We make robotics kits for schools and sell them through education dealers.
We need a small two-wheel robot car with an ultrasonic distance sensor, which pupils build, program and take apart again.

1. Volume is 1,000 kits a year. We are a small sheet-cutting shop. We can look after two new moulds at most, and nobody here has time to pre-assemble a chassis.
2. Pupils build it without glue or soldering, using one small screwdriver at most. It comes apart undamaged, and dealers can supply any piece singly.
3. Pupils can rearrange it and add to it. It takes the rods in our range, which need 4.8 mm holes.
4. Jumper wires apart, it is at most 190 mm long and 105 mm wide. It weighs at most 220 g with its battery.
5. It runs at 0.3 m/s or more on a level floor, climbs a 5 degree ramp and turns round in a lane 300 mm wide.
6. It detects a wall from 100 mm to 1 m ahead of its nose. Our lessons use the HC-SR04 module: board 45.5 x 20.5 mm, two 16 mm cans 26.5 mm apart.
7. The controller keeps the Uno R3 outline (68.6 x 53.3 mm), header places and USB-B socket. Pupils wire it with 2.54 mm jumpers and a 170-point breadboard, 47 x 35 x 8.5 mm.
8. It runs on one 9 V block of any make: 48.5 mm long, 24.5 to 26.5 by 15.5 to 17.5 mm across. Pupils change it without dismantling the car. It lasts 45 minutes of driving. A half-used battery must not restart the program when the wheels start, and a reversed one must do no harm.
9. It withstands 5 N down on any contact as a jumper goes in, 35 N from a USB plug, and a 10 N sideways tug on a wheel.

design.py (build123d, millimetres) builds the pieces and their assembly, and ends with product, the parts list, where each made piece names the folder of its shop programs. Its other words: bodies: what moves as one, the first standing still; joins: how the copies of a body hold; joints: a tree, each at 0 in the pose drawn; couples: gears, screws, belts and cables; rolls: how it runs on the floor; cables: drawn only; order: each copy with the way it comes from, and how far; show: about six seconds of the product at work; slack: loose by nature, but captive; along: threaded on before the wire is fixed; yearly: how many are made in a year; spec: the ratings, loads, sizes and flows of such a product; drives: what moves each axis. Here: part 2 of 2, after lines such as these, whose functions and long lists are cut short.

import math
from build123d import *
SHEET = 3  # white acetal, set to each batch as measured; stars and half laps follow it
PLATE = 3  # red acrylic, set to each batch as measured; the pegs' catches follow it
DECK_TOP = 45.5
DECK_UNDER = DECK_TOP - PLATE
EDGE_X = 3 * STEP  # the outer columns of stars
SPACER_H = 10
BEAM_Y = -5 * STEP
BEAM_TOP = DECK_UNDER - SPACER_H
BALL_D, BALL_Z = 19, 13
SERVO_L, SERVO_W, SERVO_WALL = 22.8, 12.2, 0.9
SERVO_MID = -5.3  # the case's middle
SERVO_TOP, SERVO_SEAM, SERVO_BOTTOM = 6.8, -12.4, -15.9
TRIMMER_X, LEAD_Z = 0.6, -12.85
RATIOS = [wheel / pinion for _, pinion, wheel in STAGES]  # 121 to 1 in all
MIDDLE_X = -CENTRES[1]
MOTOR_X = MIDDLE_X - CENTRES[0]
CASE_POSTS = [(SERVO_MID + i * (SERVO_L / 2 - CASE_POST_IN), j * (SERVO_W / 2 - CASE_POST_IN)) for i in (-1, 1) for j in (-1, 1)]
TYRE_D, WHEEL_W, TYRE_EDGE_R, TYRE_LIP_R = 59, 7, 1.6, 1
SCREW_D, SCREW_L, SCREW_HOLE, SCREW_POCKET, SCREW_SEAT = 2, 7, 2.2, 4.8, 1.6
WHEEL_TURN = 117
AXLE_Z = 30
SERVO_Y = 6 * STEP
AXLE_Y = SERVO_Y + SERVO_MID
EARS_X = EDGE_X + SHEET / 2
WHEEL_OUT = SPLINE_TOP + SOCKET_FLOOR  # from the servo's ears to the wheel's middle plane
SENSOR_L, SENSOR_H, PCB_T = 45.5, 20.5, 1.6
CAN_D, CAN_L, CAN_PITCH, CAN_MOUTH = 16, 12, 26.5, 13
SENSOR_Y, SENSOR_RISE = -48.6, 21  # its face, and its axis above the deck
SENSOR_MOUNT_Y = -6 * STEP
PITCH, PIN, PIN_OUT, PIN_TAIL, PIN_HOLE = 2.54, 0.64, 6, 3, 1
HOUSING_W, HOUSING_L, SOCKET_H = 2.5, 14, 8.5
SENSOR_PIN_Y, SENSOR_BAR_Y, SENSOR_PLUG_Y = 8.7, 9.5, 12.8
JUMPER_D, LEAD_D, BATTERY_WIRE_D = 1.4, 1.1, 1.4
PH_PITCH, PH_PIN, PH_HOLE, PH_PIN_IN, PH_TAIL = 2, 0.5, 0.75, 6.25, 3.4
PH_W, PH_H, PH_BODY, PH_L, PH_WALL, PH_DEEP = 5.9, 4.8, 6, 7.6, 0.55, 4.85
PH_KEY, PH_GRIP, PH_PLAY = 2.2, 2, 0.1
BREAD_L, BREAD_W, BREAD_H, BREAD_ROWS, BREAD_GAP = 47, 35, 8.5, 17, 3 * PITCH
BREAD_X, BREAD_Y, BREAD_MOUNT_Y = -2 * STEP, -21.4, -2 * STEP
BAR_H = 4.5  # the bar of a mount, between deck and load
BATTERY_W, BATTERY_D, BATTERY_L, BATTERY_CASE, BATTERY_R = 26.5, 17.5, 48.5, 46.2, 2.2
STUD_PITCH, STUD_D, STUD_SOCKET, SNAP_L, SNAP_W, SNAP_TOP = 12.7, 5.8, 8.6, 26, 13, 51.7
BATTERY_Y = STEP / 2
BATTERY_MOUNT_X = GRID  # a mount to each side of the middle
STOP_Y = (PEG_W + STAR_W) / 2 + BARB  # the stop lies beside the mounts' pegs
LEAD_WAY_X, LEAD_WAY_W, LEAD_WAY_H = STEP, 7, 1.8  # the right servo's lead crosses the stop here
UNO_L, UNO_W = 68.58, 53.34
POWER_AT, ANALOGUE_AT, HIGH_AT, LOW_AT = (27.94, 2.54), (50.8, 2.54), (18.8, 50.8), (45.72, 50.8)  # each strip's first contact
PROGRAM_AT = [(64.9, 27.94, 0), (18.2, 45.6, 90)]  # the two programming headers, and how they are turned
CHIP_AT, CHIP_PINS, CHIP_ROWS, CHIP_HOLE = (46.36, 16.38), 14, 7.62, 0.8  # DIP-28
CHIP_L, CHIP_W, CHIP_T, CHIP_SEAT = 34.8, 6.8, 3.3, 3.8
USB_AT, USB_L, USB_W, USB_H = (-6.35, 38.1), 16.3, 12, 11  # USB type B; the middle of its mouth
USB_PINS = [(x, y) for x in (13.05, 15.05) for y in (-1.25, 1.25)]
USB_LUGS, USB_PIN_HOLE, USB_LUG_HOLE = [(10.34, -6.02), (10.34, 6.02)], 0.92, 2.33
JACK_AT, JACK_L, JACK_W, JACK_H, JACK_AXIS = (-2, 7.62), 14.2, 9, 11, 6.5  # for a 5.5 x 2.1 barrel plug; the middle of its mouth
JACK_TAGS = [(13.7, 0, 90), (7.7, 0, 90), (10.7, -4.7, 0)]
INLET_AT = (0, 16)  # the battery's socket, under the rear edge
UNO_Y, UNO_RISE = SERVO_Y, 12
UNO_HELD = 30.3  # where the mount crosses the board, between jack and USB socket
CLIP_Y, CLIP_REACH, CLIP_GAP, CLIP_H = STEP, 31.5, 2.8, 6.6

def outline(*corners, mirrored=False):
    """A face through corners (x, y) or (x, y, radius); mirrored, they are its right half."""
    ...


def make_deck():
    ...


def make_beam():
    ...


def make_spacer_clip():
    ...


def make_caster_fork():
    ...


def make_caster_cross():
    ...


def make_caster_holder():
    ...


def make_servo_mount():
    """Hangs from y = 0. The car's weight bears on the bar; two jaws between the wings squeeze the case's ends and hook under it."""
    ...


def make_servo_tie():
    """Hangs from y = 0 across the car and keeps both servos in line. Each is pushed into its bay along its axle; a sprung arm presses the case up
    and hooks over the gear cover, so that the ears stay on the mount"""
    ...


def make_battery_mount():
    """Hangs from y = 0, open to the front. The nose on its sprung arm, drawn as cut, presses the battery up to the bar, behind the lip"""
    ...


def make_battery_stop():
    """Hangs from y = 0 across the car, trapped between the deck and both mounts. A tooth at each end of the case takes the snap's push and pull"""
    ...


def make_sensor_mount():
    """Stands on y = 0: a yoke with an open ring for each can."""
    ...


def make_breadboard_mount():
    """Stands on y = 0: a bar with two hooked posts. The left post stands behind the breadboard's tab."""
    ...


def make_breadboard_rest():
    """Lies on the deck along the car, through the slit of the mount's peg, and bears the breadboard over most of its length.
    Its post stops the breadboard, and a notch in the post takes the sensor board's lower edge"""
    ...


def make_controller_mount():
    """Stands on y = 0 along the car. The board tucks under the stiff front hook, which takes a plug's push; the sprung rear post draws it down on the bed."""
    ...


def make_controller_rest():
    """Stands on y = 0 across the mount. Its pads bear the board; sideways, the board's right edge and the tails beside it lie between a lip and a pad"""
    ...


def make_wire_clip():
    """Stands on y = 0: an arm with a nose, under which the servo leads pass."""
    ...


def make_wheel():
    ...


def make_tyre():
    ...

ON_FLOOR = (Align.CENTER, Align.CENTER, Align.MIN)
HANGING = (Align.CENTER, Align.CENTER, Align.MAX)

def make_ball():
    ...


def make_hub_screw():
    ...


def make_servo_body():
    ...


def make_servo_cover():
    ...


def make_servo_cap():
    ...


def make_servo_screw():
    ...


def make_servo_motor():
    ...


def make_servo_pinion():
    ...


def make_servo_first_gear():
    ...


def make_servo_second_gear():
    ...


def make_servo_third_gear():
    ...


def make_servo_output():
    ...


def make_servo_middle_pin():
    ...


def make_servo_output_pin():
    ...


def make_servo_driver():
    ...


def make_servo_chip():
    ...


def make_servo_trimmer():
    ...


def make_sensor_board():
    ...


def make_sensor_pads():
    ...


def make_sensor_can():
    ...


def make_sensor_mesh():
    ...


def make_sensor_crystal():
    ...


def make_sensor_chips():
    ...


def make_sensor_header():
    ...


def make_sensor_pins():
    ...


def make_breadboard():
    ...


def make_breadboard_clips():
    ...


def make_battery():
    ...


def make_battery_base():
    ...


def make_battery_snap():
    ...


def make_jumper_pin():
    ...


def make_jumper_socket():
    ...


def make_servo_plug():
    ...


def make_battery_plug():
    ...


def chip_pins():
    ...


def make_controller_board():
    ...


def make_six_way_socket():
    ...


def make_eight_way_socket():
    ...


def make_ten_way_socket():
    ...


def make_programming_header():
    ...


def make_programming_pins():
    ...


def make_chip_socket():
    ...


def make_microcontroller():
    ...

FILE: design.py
def make_microcontroller_legs():
    shoulder = CHIP_SEAT + 0.3 + CHIP_T / 2
    with BuildPart() as legs:
        with Locations((0, 0, shoulder)):
            with chip_pins():
                Box(1.4, 0.3, shoulder - CHIP_SEAT, align=HANGING)
                Box(0.5, 0.3, shoulder - 1.2, align=HANGING)
            with GridLocations(PITCH, (CHIP_ROWS + CHIP_W) / 2, CHIP_PINS, 2):
                Box(1.4, (CHIP_ROWS - CHIP_W) / 2, 0.3, align=HANGING)
    return legs.part


def make_usb_socket():
    mouth = outline((4.2, 1.6), (4.2, 7.8), (2.8, 9.4), mirrored=True)  # type B
    with BuildPart() as socket:
        Box(USB_L, USB_W, USB_H, align=(Align.MIN, Align.CENTER, Align.MIN))
        fillet(socket.faces().sort_by(Axis.Z)[-1].edges().filter_by(Axis.X), 0.6)
        with BuildSketch(Plane.YZ):
            add(mouth)
            with Locations((0, USB_H / 2)):
                Rectangle(5.6, 3.2, mode=Mode.SUBTRACT)
        extrude(amount=9, mode=Mode.SUBTRACT)
        with Locations((8.5, 0, USB_H / 2)), Locations(Plane.XZ), GridLocations(0, 4.6, 1, 2):  # lances in the shell
            with Locations((0, 0, -USB_W / 2), (0, 0, USB_W / 2)):
                Box(0.8, 1.8, 0.6, mode=Mode.SUBTRACT)
        with Locations(*USB_PINS):
            Box(0.6, 0.4, PIN_TAIL, align=HANGING)
        with Locations(*[(x, y - math.copysign(0.2, y)) for x, y in USB_LUGS]):
            Box(1.6, 0.3, PIN_TAIL, align=HANGING)
    return socket.part


def make_barrel_jack():
    with BuildPart() as jack:
        Box(3.5, JACK_W, JACK_H, align=(Align.MIN, Align.CENTER, Align.MIN))
        Box(JACK_L, JACK_W, JACK_AXIS, align=(Align.MIN, Align.CENTER, Align.MIN))
        with Locations(Plane.YZ), Locations((0, JACK_AXIS)):
            Cylinder(4, JACK_L, align=ON_FLOOR)
            Cylinder(3.15, 10, align=ON_FLOOR, mode=Mode.SUBTRACT)
            with Locations((0, 0, 1.5)):
                Cylinder(1, 9, align=ON_FLOOR)  # centre pin, plus
        with Locations(*[Pos(x, y, 2) * Rot(Z=turn) for x, y, turn in JACK_TAGS]):
            Box(2.2, 0.5, PIN_TAIL + 2, align=HANGING)
    return jack.part


def make_battery_socket():
    from_mouth = (Align.MIN, Align.CENTER, Align.MIN)
    with BuildPart() as socket:
        Box(PH_L, PH_W, PH_H, align=from_mouth)
        with Locations((PH_BODY, 0)):
            Box(PH_L, PH_W - 2 * PH_WALL, PH_H, align=from_mouth, mode=Mode.SUBTRACT)
        with Locations((0, 0, PH_WALL)):
            Box(PH_DEEP, PH_W - 2 * PH_WALL, PH_H - 2 * PH_WALL, align=from_mouth, mode=Mode.SUBTRACT)
            Box(PH_DEEP - 1, PH_KEY, PH_H, align=from_mouth, mode=Mode.SUBTRACT)  # keyway
        with Locations((PH_PIN_IN, 0, PH_H / 2)), GridLocations(0, PH_PITCH, 1, 2):
            Box(PH_DEEP, PH_PIN, PH_PIN, align=(Align.MAX, Align.CENTER, Align.CENTER))
            Box(PH_PIN, PH_PIN, PH_H / 2 + PH_TAIL, align=HANGING)
    return socket.part


# ---------------------------------------------------------------- where things stand

# Heights are those of the level chassis. The ball ends 3 mm above the treads, so CAR tips the whole nose down about the axle, by 1.8 degrees.
BALL_REACH = math.hypot(AXLE_Y - BEAM_Y, AXLE_Z - BALL_Z)
RAKE = math.degrees(math.asin((TYRE_D - BALL_D) / 2 / BALL_REACH) - math.asin((AXLE_Z - BALL_Z) / BALL_REACH))
CAR = Pos(0, AXLE_Y, TYRE_D / 2) * Rot(X=RAKE) * Pos(0, -AXLE_Y, -AXLE_Z)
ON_DECK, UNDER_DECK, ON_BEAM = CAR * Pos(Z=DECK_TOP), CAR * Pos(Z=DECK_UNDER), CAR * Pos(0, BEAM_Y, BEAM_TOP)
ACROSS, ALONG = Plane.XZ.location, Plane.YZ.location  # a flat piece upright, across or along the car
UP, FORWARD = Vector(0, 0, 1).rotate(Axis.X, RAKE), (0, -1, 0)
REARWARD = Vector(0, 1, 0).rotate(Axis.X, RAKE)
ABOVE, BELOW, AHEAD, BEHIND = list(UP), list(-UP), list(-REARWARD), list(REARWARD)
SIDES = {"left": 1, "right": -1}
SERVOS = [CAR * Plane((side * EARS_X, AXLE_Y, AXLE_Z), FORWARD, (side, 0, 0)).location for side in SIDES.values()]
WHEELS = [servo * Pos(Z=WHEEL_OUT) * Rot(Z=WHEEL_TURN) for servo in SERVOS]
BALL_AT = CAR * Pos(0, BEAM_Y, BALL_Z)
SENSOR = ON_DECK * Pos(0, SENSOR_Y, SENSOR_RISE) * ACROSS
CANS = [SENSOR * Pos(X=side * CAN_PITCH / 2) for side in SIDES.values()]
BREADBOARD = ON_DECK * Pos(BREAD_X, BREAD_Y, BAR_H)
BATTERY = UNDER_DECK * Plane((BATTERY_L / 2, BATTERY_Y, -BAR_H - BATTERY_D / 2), FORWARD, (-1, 0, 0)).location
UNO = ON_DECK * Pos(-UNO_HELD, UNO_Y + UNO_L / 2, UNO_RISE) * Rot(Z=-90)
ON_UNO = UNO * Pos(Z=PCB_T)
INLET = UNO * Pos(*INLET_AT) * Rot(X=180)
PROGRAM_HEADERS = [ON_UNO * Pos(x, y) * Rot(Z=turn) for x, y, turn in PROGRAM_AT]

# The servos' plugs hang on their wires; z points from each toward its jumpers.
PLUG_GAP = 0.8
SERVO_PLUGS = [CAR * Plane((26, -16.7, 64.7), (0.87, 0, 0.5), (-0.5, -0.3, 0.87)).location, CAR * Plane((22.5, 18.5, 101), (-0.8, 0.4, -0.36), (-0.36, 0.18, 1)).location]

POWER_PINS = ["spare", "IOREF", "RESET", "3V3", "5V", "GND2", "GND1", "VIN"]  # as on any Uno R3
HIGH_PINS = ["SCL", "SDA", "AREF", "GND", "D13", "D12", "D11", "D10", "D9", "D8"]
CONTACTS = {
    **{name: ON_UNO * Pos(*POWER_AT, SOCKET_H) * Pos(X=k * PITCH) for k, name in enumerate(POWER_PINS)},
    **{name: ON_UNO * Pos(*HIGH_AT, SOCKET_H) * Pos(X=k * PITCH) * Rot(Z=180) for k, name in enumerate(HIGH_PINS)},
    **{f"strip {k + 1}": BREADBOARD * Pos(BREAD_GAP / 2 + k * PITCH, 6 * PITCH, BREAD_H) for k in range(4)},
    **{f"{side} {name}": plug * Pos((k - 1) * PITCH, 0, PLUG_GAP) for side, plug in zip(SIDES, SERVO_PLUGS) for k, name in enumerate(("signal", "plus", "minus"))},
    **{f"sensor {name}": SENSOR * Pos((k - 1.5) * PITCH, SENSOR_PLUG_Y, -PCB_T - PITCH / 2) * Rot(-90, 0, 0) for k, name in enumerate(("minus", "echo", "trigger", "plus"))},
}

# Each jumper: its colour, the contacts that it joins, and the arch between them
JUMPERS = [
    ("#6b6d70", "strip 2", "5V", [(-16, -7, 87), (-27, -11, 101), (-32, -13, 118), (-31, -6, 137), (-25, 9, 149), (-18, 26, 152), (-11, 42, 144), (-10, 53, 126), (-15, 55, 108), (-24, 52, 93)]),
    ("#5d3f6e", "sensor plus", "strip 4", [(6.5, -44, 113), (8, -39, 130), (9, -29, 146), (11, -15, 154), (13, -1, 153), (12, 8, 140), (8, 7, 123), (0, 0, 102), (-5, -5, 85)]),
    ("#85878a", "sensor trigger", "D11", [(4.5, -44, 113), (6, -38, 130), (6.5, -27, 146), (8, -11, 154), (10, 8, 149), (14, 27, 138), (18, 44, 120), (20, 53, 99)]),
    ("#f0f0f0", "sensor echo", "D12", [(2.5, -44, 113), (4, -38, 130), (4.5, -27, 146), (6, -11, 154), (8, 9, 151), (13, 31, 139), (17, 48, 118), (20, 56, 98)]),
    ("#161616", "sensor minus", "GND1", [(-1, -44, 111), (1, -38, 129), (2, -29, 143), (2, -14, 152), (3, 5, 153), (4, 24, 145), (0, 38, 130), (-10, 45, 114), (-22, 45, 97)]),
    ("#f58238", "left signal", "D9", [(16, -26, 98), (18.5, -27, 126), (16, -23, 148), (12, -12, 157), (11, 6, 153), (16, 28, 136), (18, 43, 111), (19.5, 48.5, 93)]),
    ("#e0281e", "left plus", "strip 3", [(16, -24.5, 99), (16, -26, 126), (13, -24, 147), (7, -19, 157), (0, -13, 151), (-4, -9, 136), (-8, -7, 114), (-10, -6, 91)]),
    ("#8a6440", "left minus", "GND2", [(15, -22.5, 100), (13.5, -24, 126), (10, -21, 147), (2, -14, 156), (-12, 0, 141), (-21, 16, 122), (-22, 34, 113), (-25, 45, 101)]),
    ("#f2d630", "right signal", "D10", [(14, 23, 129), (7, 21, 146), (-1, 17, 157), (-9, 19.5, 161.5), (-11, 28, 157), (0, 39, 145), (15, 48, 126), (23, 52, 107), (22, 52, 92)]),
    ("#12968a", "right plus", "strip 1", [(12, 23, 128), (4, 20, 144), (-2, 16, 158), (-6.5, 10, 162.5), (-10.5, 3.5, 157.5), (-13, 1, 144), (-18, -3, 124), (-21, -6, 103), (-18, -6, 87)]),
    ("#1e5cb8", "right minus", "GND", [(10, 23, 127), (2, 20, 143), (-5, 17, 156), (-12, 18, 160.5), (-17, 24, 155), (-15, 31, 140), (-9, 40, 120), (0, 50, 104), (15, 60, 94)]),
]
PINNED = [name for _, *ends, _ in JUMPERS for name in ends if not name.startswith("sensor")]
SOCKETED = [name for _, *ends, _ in JUMPERS for name in ends if name.startswith("sensor")]

# Each servo's flat lead: the points of its middle wire, and the way in which it is wide there
SERVO_LEADS = [
    [((14.5, 35.5, 30.5), (0, 0, -1)), ((12, 29.5, 28), (-0.5, 0.3, -1)), ((14, 25.5, 21.5), (-0.6, 0.8, -0.6)), ((21, 24.5, 18), (0, 1, -0.6)), ((30, 22, 16.5), (0, 1, -0.4)),
     ((35.5, 17, 21), (0, 1, 0.3)), ((36.5, 8, 33.5), (0, 1, 0.5)), ((39, 1.5, 44), (0, 1, 0.3)), ((33, 1, 47.7), (0, 1, 0)), ((24, 3.5, 47), (0.3, 1, 0)), ((18.5, 9, 46.7), (1, 0.3, 0)),
     ((17, 15.5, 52), (1, 0, 0)), ((19, 15.5, 63), (1, 0.5, 0)), ((24.5, 10.5, 68.5), (0.6, 0.8, 0)), ((31, 6, 62), (0.6, 0.8, 0)), ((37, 2.5, 53), (0.6, 0.5, 0.3)), ((38.5, -4, 49.5), (1, 0, 0.3))],
    [((-15, 34, 31), (0, 0, 1)), ((-3, 26, 37), (0.3, 1, 1)), ((8, 16, 41), (1, 0.3, 0)), ((LEAD_WAY_X, STOP_Y, 41.6), (1, 0, 0)), ((10.5, -8, 41.3), (1, 0, 0)), ((19, -22, 41), (1, 1, 0)),
     ((33, -27, 38.5), (0, 1, 0)), ((39.5, -22, 43.5), (-0.3, 1, 0)), ((35, -18, 48.5), (0.3, 1, 0)), ((24, -8.5, 48.5), (0.5, 0.7, 0.7)), ((14, -8, 49.5), (0, 0.3, 1)), ((6, -8.5, 51), (0, 0, 1)),
     ((2.5, -3, 51), (0.3, 0, 1)), ((4, 4, 47.6), (1, 0, 0.6)), ((6.5, 10, 47), (1, -0.3, 0)), ((11, 22, 47.5), (1, -0.3, 0)), ((18.5, 37, 52), (1, -0.3, 0)), ((24, 46, 53.5), (1, -0.3, 0)),
     ((27.5, 46, 60), (1, 0, 0)), ((28.5, 38, 62.5), (1, 0, 0.3)), ((28.5, 27, 69), (0.6, 0.5, 0.6)), ((29, 18.5, 79), (-0.4, 0.7, 0.4))],
]
BATTERY_LEADS = [  # behind the power strip they pass under the board, to its rear edge
    ("#c8281e", 1, [(-29.5, -15.5, 31.5), (-37.5, -10.5, 39), (-39, 3, 48), (-38, 12, 55), (-36, 22, 62.5), (-34, 33, 67), (-33, 46, 67), (-32.5, 58, 62), (-31.5, 66, 55), (-27, 80, 51.5),
                    (-26, 92, 51.5), (-21, 96.5, 52.5), (-16, 93.5, 54.5)]),
    ("#202020", -1, [(-31, -16, 29.5), (-39, -10.5, 38), (-40.6, 3, 48), (-39.6, 12, 55), (-37.5, 23, 61.5), (-35, 34, 65.5), (-34, 46, 65.5), (-33.7, 57, 61), (-32.8, 65.5, 54), (-28.5, 80, 51),
                     (-27.5, 92.5, 51), (-21, 98, 52.3), (-14.2, 94, 54.3)]),
]


def mouth(place, along=(0, 0, 1), at=(0, 0, 0)):
    """A point of a placed piece, and a way from it."""
    point = (place * Pos(*at)).position
    return point, (place * Pos(*at) * Pos(*along)).position - point


def on_car(points):
    return [mouth(CAR, at=point)[0] for point in points]


def cable(colour, d, start, way, end):
    """A wire that leaves one mouth, runs smoothly through the points and enters the other."""
    points = [start[0], *way, end[0]]
    turns = [(b - a).normalized() * (c - b).length + (c - b).normalized() * (b - a).length for a, b, c in zip(points, points[1:], points[2:])]
    ways = [start[1], *turns, -end[1]]
    return {"d": d, "finish": f"{colour} plastic", "through": [["chassis", [round(v, 2) for v in p], [round(v, 3) for v in w.normalized()]] for p, w in zip(points, ways)]}


def flat_lead(servo, path, plug):
    """Signal, plus and minus side by side, from the servo's driver to its plug."""
    wires, exit_x = [], SERVO_MID + SERVO_L / 2
    middle = on_car(point for point, _ in path)
    middle = [mouth(servo, at=(exit_x, 0, LEAD_Z))[0], *middle, mouth(plug, at=(0, 0, -HOUSING_L))[0]]
    runs = [(c - a).normalized() for a, c in zip(middle, middle[2:])]
    widths = [(Vector(wide) - run * Vector(wide).dot(run)).normalized() for (_, wide), run in zip(path, runs)]
    for k, colour in zip((-1, 0, 1), ("#f5921e", "#d8281e", "#6b4630")):
        way = [mouth(servo, at=(x, k * LEAD_D, LEAD_Z))[0] for x in (exit_x, exit_x + 2)] + [point + wide * k * LEAD_D for point, wide in zip(middle[1:], widths)]
        wires.append(cable(colour, LEAD_D, mouth(servo, (1, 0, 0), (exit_x - 2.5, k * LEAD_D, LEAD_Z)), way, mouth(plug, (0, 0, -1), (k * PITCH, 0, 1 - HOUSING_L))))
    return wires


def copies(name, count):
    return [f"{name}-{k + 1}" for k in range(count)]


if __name__ == "__main__":
    spacer_clip, servo_mount, battery_mount, wheel, tyre, hub_screw = make_spacer_clip(), make_servo_mount(), make_battery_mount(), make_wheel(), make_tyre(), make_hub_screw()
    body, cover, cap, case_screw, motor, pinion = make_servo_body(), make_servo_cover(), make_servo_cap(), make_servo_screw(), make_servo_motor(), make_servo_pinion()
    first_gear, second_gear, third_gear, output = make_servo_first_gear(), make_servo_second_gear(), make_servo_third_gear(), make_servo_output()
    middle_pin, output_pin, driver, chip, trimmer = make_servo_middle_pin(), make_servo_output_pin(), make_servo_driver(), make_servo_chip(), make_servo_trimmer()
    can, mesh, jumper_pin, jumper_socket, servo_plug = make_sensor_can(), make_sensor_mesh(), make_jumper_pin(), make_jumper_socket(), make_servo_plug()
    eight_way, header, header_pins = make_eight_way_socket(), make_programming_header(), make_programming_pins()
    assembly = Compound(children=[
        UNDER_DECK * make_deck(),  # Deck-1
        ON_BEAM * Pos(Z=-PLATE) * make_beam(),  # Beam-1
        *[ON_BEAM * Pos(side * EDGE_X, 0, SPACER_H / 2) * ALONG * spacer_clip for side in SIDES.values()],  # Spacer clip
        BALL_AT * ACROSS * make_caster_fork(),  # Caster fork-1
        BALL_AT * ALONG * make_caster_cross(),  # Caster cross-1
        ON_BEAM * Pos(Z=-PLATE - SHEET) * make_caster_holder(),  # Caster holder-1
        BALL_AT * make_ball(),  # Ball-1
        *[UNDER_DECK * Pos(side * EDGE_X, SERVO_Y) * ALONG * servo_mount for side in SIDES.values()],  # Servo mount
        UNDER_DECK * Pos(Y=SERVO_Y) * ACROSS * make_servo_tie(),  # Servo tie-1
        *[UNDER_DECK * Pos(X=side * BATTERY_MOUNT_X) * ALONG * battery_mount for side in SIDES.values()],  # Battery mount
        UNDER_DECK * Pos(Y=STOP_Y) * ACROSS * make_battery_stop(),  # Battery stop-1
        ON_DECK * Pos(Y=SENSOR_MOUNT_Y) * ACROSS * make_sensor_mount(),  # Sensor mount-1
        ON_DECK * Pos(BREAD_X, BREAD_MOUNT_Y) * ACROSS * make_breadboard_mount(),  # Breadboard mount-1
        ON_DECK * Pos(X=BREAD_X) * ALONG * make_breadboard_rest(),  # Breadboard rest-1
        ON_DECK * Pos(Y=UNO_Y) * ALONG * make_controller_mount(),  # Controller mount-1
        ON_DECK * Pos(Y=UNO_Y) * ACROSS * make_controller_rest(),  # Controller rest-1
        ON_DECK * Pos(EDGE_X, CLIP_Y) * ACROSS * make_wire_clip(),  # Wire clip-1
        *[place * wheel for place in WHEELS],  # Wheel
        *[place * tyre for place in WHEELS],  # Tyre
        *[place * Pos(Z=SCREW_SEAT) * hub_screw for place in WHEELS],  # Hub screw
        *[servo * body for servo in SERVOS],  # Servo body
        *[servo * cover for servo in SERVOS],  # Servo cover
        *[servo * cap for servo in SERVOS],  # Servo cap
        *[servo * Pos(x, y, SERVO_BOTTOM + 0.7) * case_screw for servo in SERVOS for x, y in CASE_POSTS],  # Servo screw
        *[servo * Pos(X=MOTOR_X) * motor for servo in SERVOS],  # Servo motor
        *[servo * Pos(X=MOTOR_X) * pinion for servo in SERVOS],  # Servo pinion
        *[servo * Pos(X=MIDDLE_X) * first_gear for servo in SERVOS],  # Servo first gear
        *[servo * second_gear for servo in SERVOS],  # Servo second gear
        *[servo * Pos(X=MIDDLE_X) * third_gear for servo in SERVOS],  # Servo third gear
        *[servo * output for servo in SERVOS],  # Servo output
        *[servo * Pos(X=MIDDLE_X) * middle_pin for servo in SERVOS],  # Servo middle pin
        *[servo * output_pin for servo in SERVOS],  # Servo output pin
        *[servo * driver for servo in SERVOS],  # Servo driver
        *[servo * chip for servo in SERVOS],  # Servo chip
        *[servo * trimmer for servo in SERVOS],  # Servo trimmer
        SENSOR * make_sensor_board(),  # Sensor board-1
        SENSOR * make_sensor_pads(),  # Sensor pads-1
        *[place * can for place in CANS],  # Sensor can
        *[place * mesh for place in CANS],  # Sensor mesh
        SENSOR * make_sensor_crystal(),  # Sensor crystal-1
        SENSOR * make_sensor_chips(),  # Sensor chips-1
        SENSOR * make_sensor_header(),  # Sensor header-1
        SENSOR * make_sensor_pins(),  # Sensor pins-1
        BREADBOARD * make_breadboard(),  # Breadboard-1
        BREADBOARD * make_breadboard_clips(),  # Breadboard clips-1
        BATTERY * make_battery(),  # Battery-1
        BATTERY * make_battery_base(),  # Battery base-1
        BATTERY * make_battery_snap(),  # Battery snap-1
        UNO * make_controller_board(),  # Controller board-1
        *[ON_UNO * Pos(*at) * eight_way for at in (POWER_AT, LOW_AT)],  # Eight way socket
        ON_UNO * Pos(*ANALOGUE_AT) * make_six_way_socket(),  # Six way socket-1
        ON_UNO * Pos(*HIGH_AT) * make_ten_way_socket(),  # Ten way socket-1
        *[place * header for place in PROGRAM_HEADERS],  # Programming header
        *[place * header_pins for place in PROGRAM_HEADERS],  # Programming pins
        ON_UNO * Pos(*CHIP_AT) * make_chip_socket(),  # Chip socket-1
        ON_UNO * Pos(*CHIP_AT) * make_microcontroller(),  # Microcontroller-1
        ON_UNO * Pos(*CHIP_AT) * make_microcontroller_legs(),  # Microcontroller legs-1
        ON_UNO * Pos(*USB_AT) * make_usb_socket(),  # USB socket-1
        ON_UNO * Pos(*JACK_AT) * make_barrel_jack(),  # Barrel jack-1
        *[plug * Rot(0, 180, 0) * servo_plug for plug in SERVO_PLUGS],  # Servo plug
        *[CONTACTS[name] * jumper_pin for name in PINNED],  # Jumper pin
        *[CONTACTS[name] * jumper_socket for name in SOCKETED],  # Jumper socket
        INLET * make_battery_socket(),  # Battery socket-1
        INLET * make_battery_plug(),  # Battery plug-1
    ])

SERVO = "hobby servo micro 9 g, turns on and on, 4.8 to 6 V, 121:1 spur gearbox, 0.15 N m at 6 V"
RANGER = "ultrasonic ranging module HC-SR04, 5 V 15 mA"
CELL = "alkaline 9 V block, 6LR61, 550 mAh"
BLUE, WHITE, BLACK = "#1f3f9a plastic", "#f3eeee plastic", "#1b1b1b plastic"
SERVO_PARTS = {  # material, finish, grams, copies in a servo
    "Servo body": ("PC", BLUE, 1.1, 1), "Servo cover": ("PC", BLUE, 1.1, 1), "Servo cap": ("PC", BLUE, 0.5, 1), "Servo screw": ("steel", "nickel", 0.12, 4),
    "Servo motor": ("steel", "zinc steel", 3.8, 1), "Servo pinion": ("brass", "brass", 0.15, 1), "Servo first gear": ("acetal (POM)", WHITE, 0.1, 1),
    "Servo second gear": ("acetal (POM)", WHITE, 0.13, 1), "Servo third gear": ("acetal (POM)", WHITE, 0.18, 1), "Servo output": ("acetal (POM)", WHITE, 0.47, 1),
    "Servo middle pin": ("hardened steel", "steel", 0.12, 1), "Servo output pin": ("hardened steel", "steel", 0.1, 1), "Servo driver": ("FR4", "#1c7a3a plastic", 0.25, 1),
    "Servo chip": ("epoxy", BLACK, 0.07, 1), "Servo trimmer": ("PBT", "#7cc060 plastic", 0.1, 1),
}
SENSOR_PARTS = {
    "Sensor board": ("FR4", "#1d4278 plastic", 2.8, 1), "Sensor can": ("aluminium", "aluminium", 2.2, 2), "Sensor mesh": ("steel gauze", BLACK, 0.1, 2),
    "Sensor crystal": ("steel", "nickel", 0.5, 1), "Sensor chips": ("epoxy", BLACK, 0.4, 1), "Sensor header": ("PBT", BLACK, 0.08, 1), "Sensor pins": ("brass", "nickel", 0.22, 1),
    "Sensor pads": ("copper", "nickel", 0.01, 1),
}
ACETAL_PIECES = ["Spacer clip", "Caster fork", "Caster cross", "Caster holder", "Servo mount", "Servo tie", "Battery mount", "Battery stop", "Sensor mount",
                 "Breadboard mount", "Breadboard rest", "Controller mount", "Controller rest", "Wire clip"]
SOLDERED = [*copies("Eight way socket", 2), "Six way socket-1", "Ten way socket-1", "Chip socket-1", "USB socket-1", "Barrel jack-1"]
GEAR_TRAIN = [("third gear", MIDDLE_X), ("second gear", 0), ("first gear", MIDDLE_X), ("pinion", MOTOR_X)]  # from the output back to the motor


def servo_copies(n):
    return [f"{name}-{(n - 1) * count + k + 1}" for name, (*_, count) in SERVO_PARTS.items() for k in range(count)]


def socket_of(contact):
    """The copy that a jumper's pin is pushed into."""
    if contact in POWER_PINS + HIGH_PINS:
        return "Eight way socket-1" if contact in POWER_PINS else "Ten way socket-1"
    return {"strip": "Breadboard clips-1", "left": "Servo plug-1", "right": "Servo plug-2"}[contact.split()[0]]


def hinge(name, servo, x):
    at, axis = mouth(servo, at=(x, 0, 0))
    return {"name": name, "type": "hinge", "on": "chassis", "moves": name, "at": list(at), "axis": [1, 0, 0]}


product = {
    "name": "Two-wheel ultrasonic robot car",
    "yearly": 1000,
    "pieces": {
        "Deck": {"folder": "deck", "material": "acrylic", "finish": "#e01c12 plastic"},
        "Beam": {"folder": "beam", "material": "acrylic", "finish": "#e01c12 plastic"},
        **{name: {"folder": name.lower().replace(" ", "_"), "material": "acetal (POM)", "finish": WHITE} for name in ACETAL_PIECES},
        "Wheel": {"folder": "wheel", "material": "ABS", "finish": "#202020 plastic"},
        "Tyre": {"folder": "tyre", "material": "silicone", "finish": "black rubber"},
        "Controller board": {"folder": "controller_board", "material": "FR4", "finish": BLACK},
        "Ball": {"bought": f"nylon ball {BALL_D} mm, ground", "material": "PA66", "finish": WHITE, "grams": 4.1},
        "Hub screw": {"bought": f"TAPPING {SCREW_D}x{SCREW_L}", "finish": "nickel"},
        **{name: {"bought": SERVO, "material": material, "finish": finish, "grams": grams} for name, (material, finish, grams, _) in SERVO_PARTS.items()},
        **{name: {"bought": RANGER, "material": material, "finish": finish, "grams": grams} for name, (material, finish, grams, _) in SENSOR_PARTS.items()},
        "Breadboard": {"bought": "mini breadboard, 170 points", "material": "ABS", "finish": "#ffb030 plastic", "grams": 8},
        "Breadboard clips": {"bought": "mini breadboard, 170 points", "material": "phosphor bronze", "finish": "nickel", "grams": 5},
        "Battery": {"bought": CELL, "material": "steel case with cells", "finish": "#d8d2d2 paint", "grams": 45},
        "Battery base": {"bought": CELL, "material": "PVC", "finish": BLACK, "grams": 0.3},
        "Battery snap": {"bought": "snap connector for a 9 V block, with two leads of 175 mm", "material": "PVC with nickel studs", "finish": BLACK, "grams": 2.4},
        **{f"{word} way socket": {"bought": f"pin header, female 1x{ways}, 2.54 mm pitch, 8.5 mm high, 3 A", "material": "PBT with bronze contacts", "finish": BLACK, "grams": 0.045 * ways}
           for word, ways in (("Six", 6), ("Eight", 8), ("Ten", 10))},
        "Programming header": {"bought": "six-pin ISP header, 2.54 mm", "material": "PBT", "finish": BLACK, "grams": 0.12},
        "Programming pins": {"bought": "six-pin ISP header, 2.54 mm", "material": "brass", "finish": "gold", "grams": 0.24},
        "Chip socket": {"bought": "IC socket DIP-28, 7.62 mm", "material": "PBT with bronze contacts", "finish": BLACK, "grams": 1.2},
        "Microcontroller": {"bought": "ATmega328P-PU, DIP-28, 5 V", "material": "epoxy", "finish": "#303030 plastic", "grams": 1.7},
        "Microcontroller legs": {"bought": "ATmega328P-PU, DIP-28, 5 V", "material": "copper", "finish": "nickel", "grams": 0.4},
        "USB socket": {"bought": "USB type B socket, angled, through-hole", "material": "brass", "finish": "nickel", "grams": 3.2},
        "Barrel jack": {"bought": "DC socket 5.5 x 2.1, through-hole, 2.5 A", "material": "PBT with brass contacts", "finish": BLACK, "grams": 1.4},
        # The plug and its flat lead come on the servo as sold
        "Servo plug": {"bought": "three-way servo plug, 2.54 mm pitch, 3 A", "material": "ABS with brass contacts", "finish": BLACK, "grams": 0.4},
        "Jumper pin": {"bought": "jumper wire end, male, 2.54 mm, 3 A", "material": "ABS with brass contact", "finish": BLACK, "grams": 0.15},
        "Jumper socket": {"bought": "jumper wire end, female, 2.54 mm, 3 A", "material": "ABS with brass contact", "finish": BLACK, "grams": 0.13},
        "Battery socket": {"bought": "JST PH socket S2B-PH-K, two ways, side entry, 2 A", "material": "PA66 with brass pins", "finish": WHITE, "grams": 0.15},
        "Battery plug": {"bought": "JST PH plug PHR-2, two ways, keyed, 2 A", "material": "PA66 with bronze contacts", "finish": WHITE, "grams": 0.1},
    },
    "bodies": {
        "chassis": ["Deck-1"],
        "ball": ["Ball-1"],
        **{f"{side} wheel": [f"{name}-{n}" for name in ("Servo output", "Wheel", "Tyre", "Hub screw")] for n, side in enumerate(SIDES, 1)},
        **{f"{side} {gear}": [f"Servo {gear}-{n}"] for n, side in enumerate(SIDES, 1) for gear, _ in GEAR_TRAIN},
    },

    "joins": [
        # The pegs' catches are ramps, so that the kit comes apart: each lets go at a pull of about 20 to 60 N, or when its heads are pinched.
        *[[mount, "Deck-1", "snap"] for mount in (*copies("Spacer clip", 2), *copies("Servo mount", 2), *copies("Battery mount", 2), "Sensor mount-1", "Breadboard mount-1", "Controller mount-1", "Wire clip-1")],
        *[[piece, "Beam-1", "snap"] for piece in (*copies("Spacer clip", 2), "Caster fork-1")],
        *[[f"Servo body-{n}", f"Servo mount-{n}", "snap"] for n in (1, 2)],
        *[[f"Servo {shell}-{n}", "Servo tie-1", "snap"] for n in (1, 2) for shell in ("cap", "body", "cover")],  # the hook rides along the whole case
        *[["Battery-1", mount, "snap"] for mount in copies("Battery mount", 2)],
        *[[can, "Sensor mount-1", "snap"] for can in copies("Sensor can", 2)],
        ["Breadboard-1", "Breadboard mount-1", "snap"],
        ["Controller board-1", "Controller mount-1", "snap"],
        *[["Ball-1", cage_piece, "snap"] for cage_piece in ("Caster fork-1", "Caster cross-1")],
        ["Battery snap-1", "Battery-1", "press"],  # sprung press studs, which pull off by hand
        *[[f"Tyre-{n}", f"Wheel-{n}", "press"] for n in (1, 2)],  # stretched by 2% over the rim and its rib
        *[[part, "Controller board-1", "solder"] for part in (*SOLDERED, *copies("Programming pins", 2), "Battery socket-1")],
        *[[f"Programming header-{n}", f"Programming pins-{n}", "press"] for n in (1, 2)],
        # These plug into sprung contacts and pull out again
        ["Microcontroller legs-1", "Chip socket-1", "press"],
        *[[f"Jumper pin-{k}", socket_of(contact), "press"] for k, contact in enumerate(PINNED, 1)],
        ["Battery plug-1", "Battery socket-1", "press"],
        *[[socket, "Sensor pins-1", "press"] for socket in copies("Jumper socket", len(SOCKETED))],
    ],
    "joints": [
        *[hinge(f"{side} {name}", servo, x) for side, servo in zip(SIDES, SERVOS) for name, x in [("wheel", 0), *GEAR_TRAIN]],
        {"name": "caster", "type": "ball", "on": "chassis", "moves": "ball", "at": list(BALL_AT.position), "axis": [0, 0, 1], "slack": True},
    ],
    "couples": [
        {"follows": f"{side} {follower}", "drive": f"{side} {driver}", "ratio": -ratio, "between": [f"Servo {follower}-{n}", f"Servo {driver.replace('wheel', 'output')}-{n}"]}
        for n, side in enumerate(SIDES, 1) for (driver, _), (follower, _), ratio in zip([("wheel", 0), *GEAR_TRAIN], GEAR_TRAIN, reversed(RATIOS))
    ],
    # At 5 V the motor's 14,500 rpm give 120 rpm, or 0.37 m/s. The servo stalls at 0.13 N m (0.15 at 6 V), and its motor gives a third of that for good.
    # Its acetal teeth bear about 0.025 N m for long; the tyres slip first, at 0.018.
    "drives": [{"joint": f"{side} wheel", "by": [f"Servo motor-{n}", f"Servo pinion-{n}"], "rated": 0.043, "peak": 0.13, "speed": 720, "brake": False} for n, side in enumerate(SIDES, 1)],
    "rolls": {"along": list(FORWARD), "wheels": [["left wheel", "Tyre-1"], ["right wheel", "Tyre-2"]]},
    # 9 V rail: battery, snap leads (26 AWG), keyed plug, then at once the controller's 0.75 A resettable fuse and a series diode;
    # 0.2 A running, 1 A with both servos starting or stalled.
    # 5 V rail: the controller's 2 A step-down converter, grey jumper (26 AWG), one breadboard strip; from there red, green and purple jumpers;
    # 0.3 A running, 1.2 A stalled. A fresh battery (2 ohm) holds it at 5 V even then. A half-used one (7.6 V, 3.5 ohm) holds it while running and
    # lets it dip to 3.8 V at a start; the chips keep 5 V from a step-up converter of their own, so no start resets them.
    # Left servo: own H-bridge, 0.55 A stalled; pulses from D9 (orange), 5 V (red), ground (brown), through its plug and flat lead.
    # Right servo: the same from D10 (yellow), 5 V (green), ground (blue).
    # Sensor: 15 mA; 5 V (purple), trigger from D11 (grey), echo to D12 (white), ground (black).
    # There is no switch or stop button: neutral pulses stop the car, and pulling the snap cuts the drives.
    "cables": [
        *[cable(colour, JUMPER_D, mouth(CONTACTS[a], at=(0, 0, HOUSING_L - 1)), on_car(way), mouth(CONTACTS[b], at=(0, 0, HOUSING_L - 1))) for colour, a, b, way in JUMPERS],
        *[wire for servo, path, plug in zip(SERVOS, SERVO_LEADS, SERVO_PLUGS) for wire in flat_lead(servo, path, plug)],
        *[cable(colour, BATTERY_WIRE_D, mouth(BATTERY, (1, 0, 0), (SNAP_L / 2, side, BATTERY_CASE + 3)), on_car(way),
                mouth(INLET, (-1, 0, 0), (1 - PH_GRIP, side * PH_PITCH / 2, PH_H / 2)))
          for colour, side, way in BATTERY_LEADS],
    ],
    "order": [
        {"put": ["Deck-1"]},
        {"put": ["Controller mount-1"], "from": ABOVE, "travel": 15},
        # The trimmers face each other: set them first.
        {"group": "drives", "steps": [
            {"put": ["Servo tie-1"]},
            *[{"put": servo_copies(n), "from": [out, 0, 0], "travel": 30} for n, out in enumerate(SIDES.values(), 1)],
            {"put": copies("Servo mount", 2), "from": ABOVE, "travel": 30}]},
        {"put": ["@drives"], "from": BELOW, "travel": 15},
        {"group": "caster", "steps": [
            {"put": ["Caster fork-1"]},
            {"put": ["Caster cross-1"], "from": ABOVE, "travel": 35},
            {"put": ["Caster holder-1"], "from": ABOVE, "travel": 15},
            {"put": ["Beam-1"], "from": ABOVE, "travel": 15},
            {"put": ["Ball-1"], "from": BELOW, "travel": 20},
            {"put": copies("Spacer clip", 2), "from": ABOVE, "travel": 15}]},
        {"put": ["@caster"], "from": BELOW, "travel": 15},
        # Lay the right servo's lead in the stop's notch. A spent battery is pressed down at the front and drawn out behind the beam.
        {"group": "battery holder", "steps": [
            {"put": ["Battery stop-1"]},
            {"put": copies("Battery mount", 2), "from": BELOW, "travel": 15},
            {"put": ["Battery-1", "Battery base-1"], "from": AHEAD, "travel": 35}]},
        {"put": ["@battery holder"], "from": BELOW, "travel": 15},
        {"put": ["Controller rest-1"], "from": ABOVE, "travel": 20},
        {"group": "controller", "steps": [
            {"put": ["Controller board-1"]},
            {"put": SOLDERED[1:], "from": ABOVE, "travel": 15},
            {"put": SOLDERED[:1], "from": ABOVE, "travel": 15},
            *[{"put": [f"Programming header-{n}", f"Programming pins-{n}"], "from": ABOVE, "travel": 15} for n in (1, 2)],
            {"put": ["Battery socket-1"], "from": BELOW, "travel": 10},
            {"put": ["Microcontroller-1", "Microcontroller legs-1"], "from": ABOVE, "travel": 15}]},
        {"put": ["@controller"], "from": ABOVE, "travel": 15},
        {"group": "breadboard holder", "steps": [{"put": ["Breadboard rest-1"]}, {"put": ["Breadboard mount-1"], "from": ABOVE, "travel": 15}]},
        {"put": ["@breadboard holder"], "from": ABOVE, "travel": 15},
        {"put": ["Sensor mount-1", "Wire clip-1"], "from": ABOVE, "travel": 15},
        {"put": ["Breadboard-1", "Breadboard clips-1"], "from": ABOVE, "travel": 20},
        {"put": [copy for name, (*_, count) in SENSOR_PARTS.items() for copy in copies(name, count)], "from": ABOVE, "travel": 20},
        *[step for n, (side, out) in enumerate(SIDES.items(), 1) for step in (
            {"group": f"{side} tyred wheel", "steps": [{"put": [f"Wheel-{n}"]}, {"put": [f"Tyre-{n}"], "from": [out, 0, 0], "travel": 12}]},
            {"put": [f"@{side} tyred wheel"], "from": [out, 0, 0], "travel": 15},
            {"put": [f"Hub screw-{n}"], "from": [out, 0, 0], "travel": 12})],
        *[{"put": [f"Jumper socket-{k}"], "from": ABOVE, "travel": 10} for k in range(1, len(SOCKETED) + 1)],
        *[{"put": [f"Servo plug-{n}"], "from": list(mouth(plug)[1]), "travel": 10} for n, plug in enumerate(SERVO_PLUGS, 1)],
        *[{"put": [f"Jumper pin-{k}"], "from": list(mouth(CONTACTS[contact])[1]), "travel": 10} for k, contact in enumerate(PINNED, 1)],
        {"put": ["Battery plug-1"], "from": BEHIND, "travel": 10},
        {"put": ["Battery snap-1"], "from": [-1, 0, 0], "travel": 10},
    ],
    "show": [{"move": {"roll": 220}, "seconds": 2}, {"move": {"roll": 100}, "seconds": 1.5}, {"move": {"roll": 300}, "seconds": 2}],
    # The mass is a budget of typical parts, not a weighing. The loads are those of a finger that pushes a jumper home.
    "spec": {"grams": 195, "volts": 9, "loads": [{"on": copy, "newtons": 5, "way": BELOW, "at": list(CONTACTS[contact].position)}
                                                 for copy, contact in (("Eight way socket-1", "5V"), ("Ten way socket-1", "D11"), ("Breadboard-1", "strip 4"))]},
}
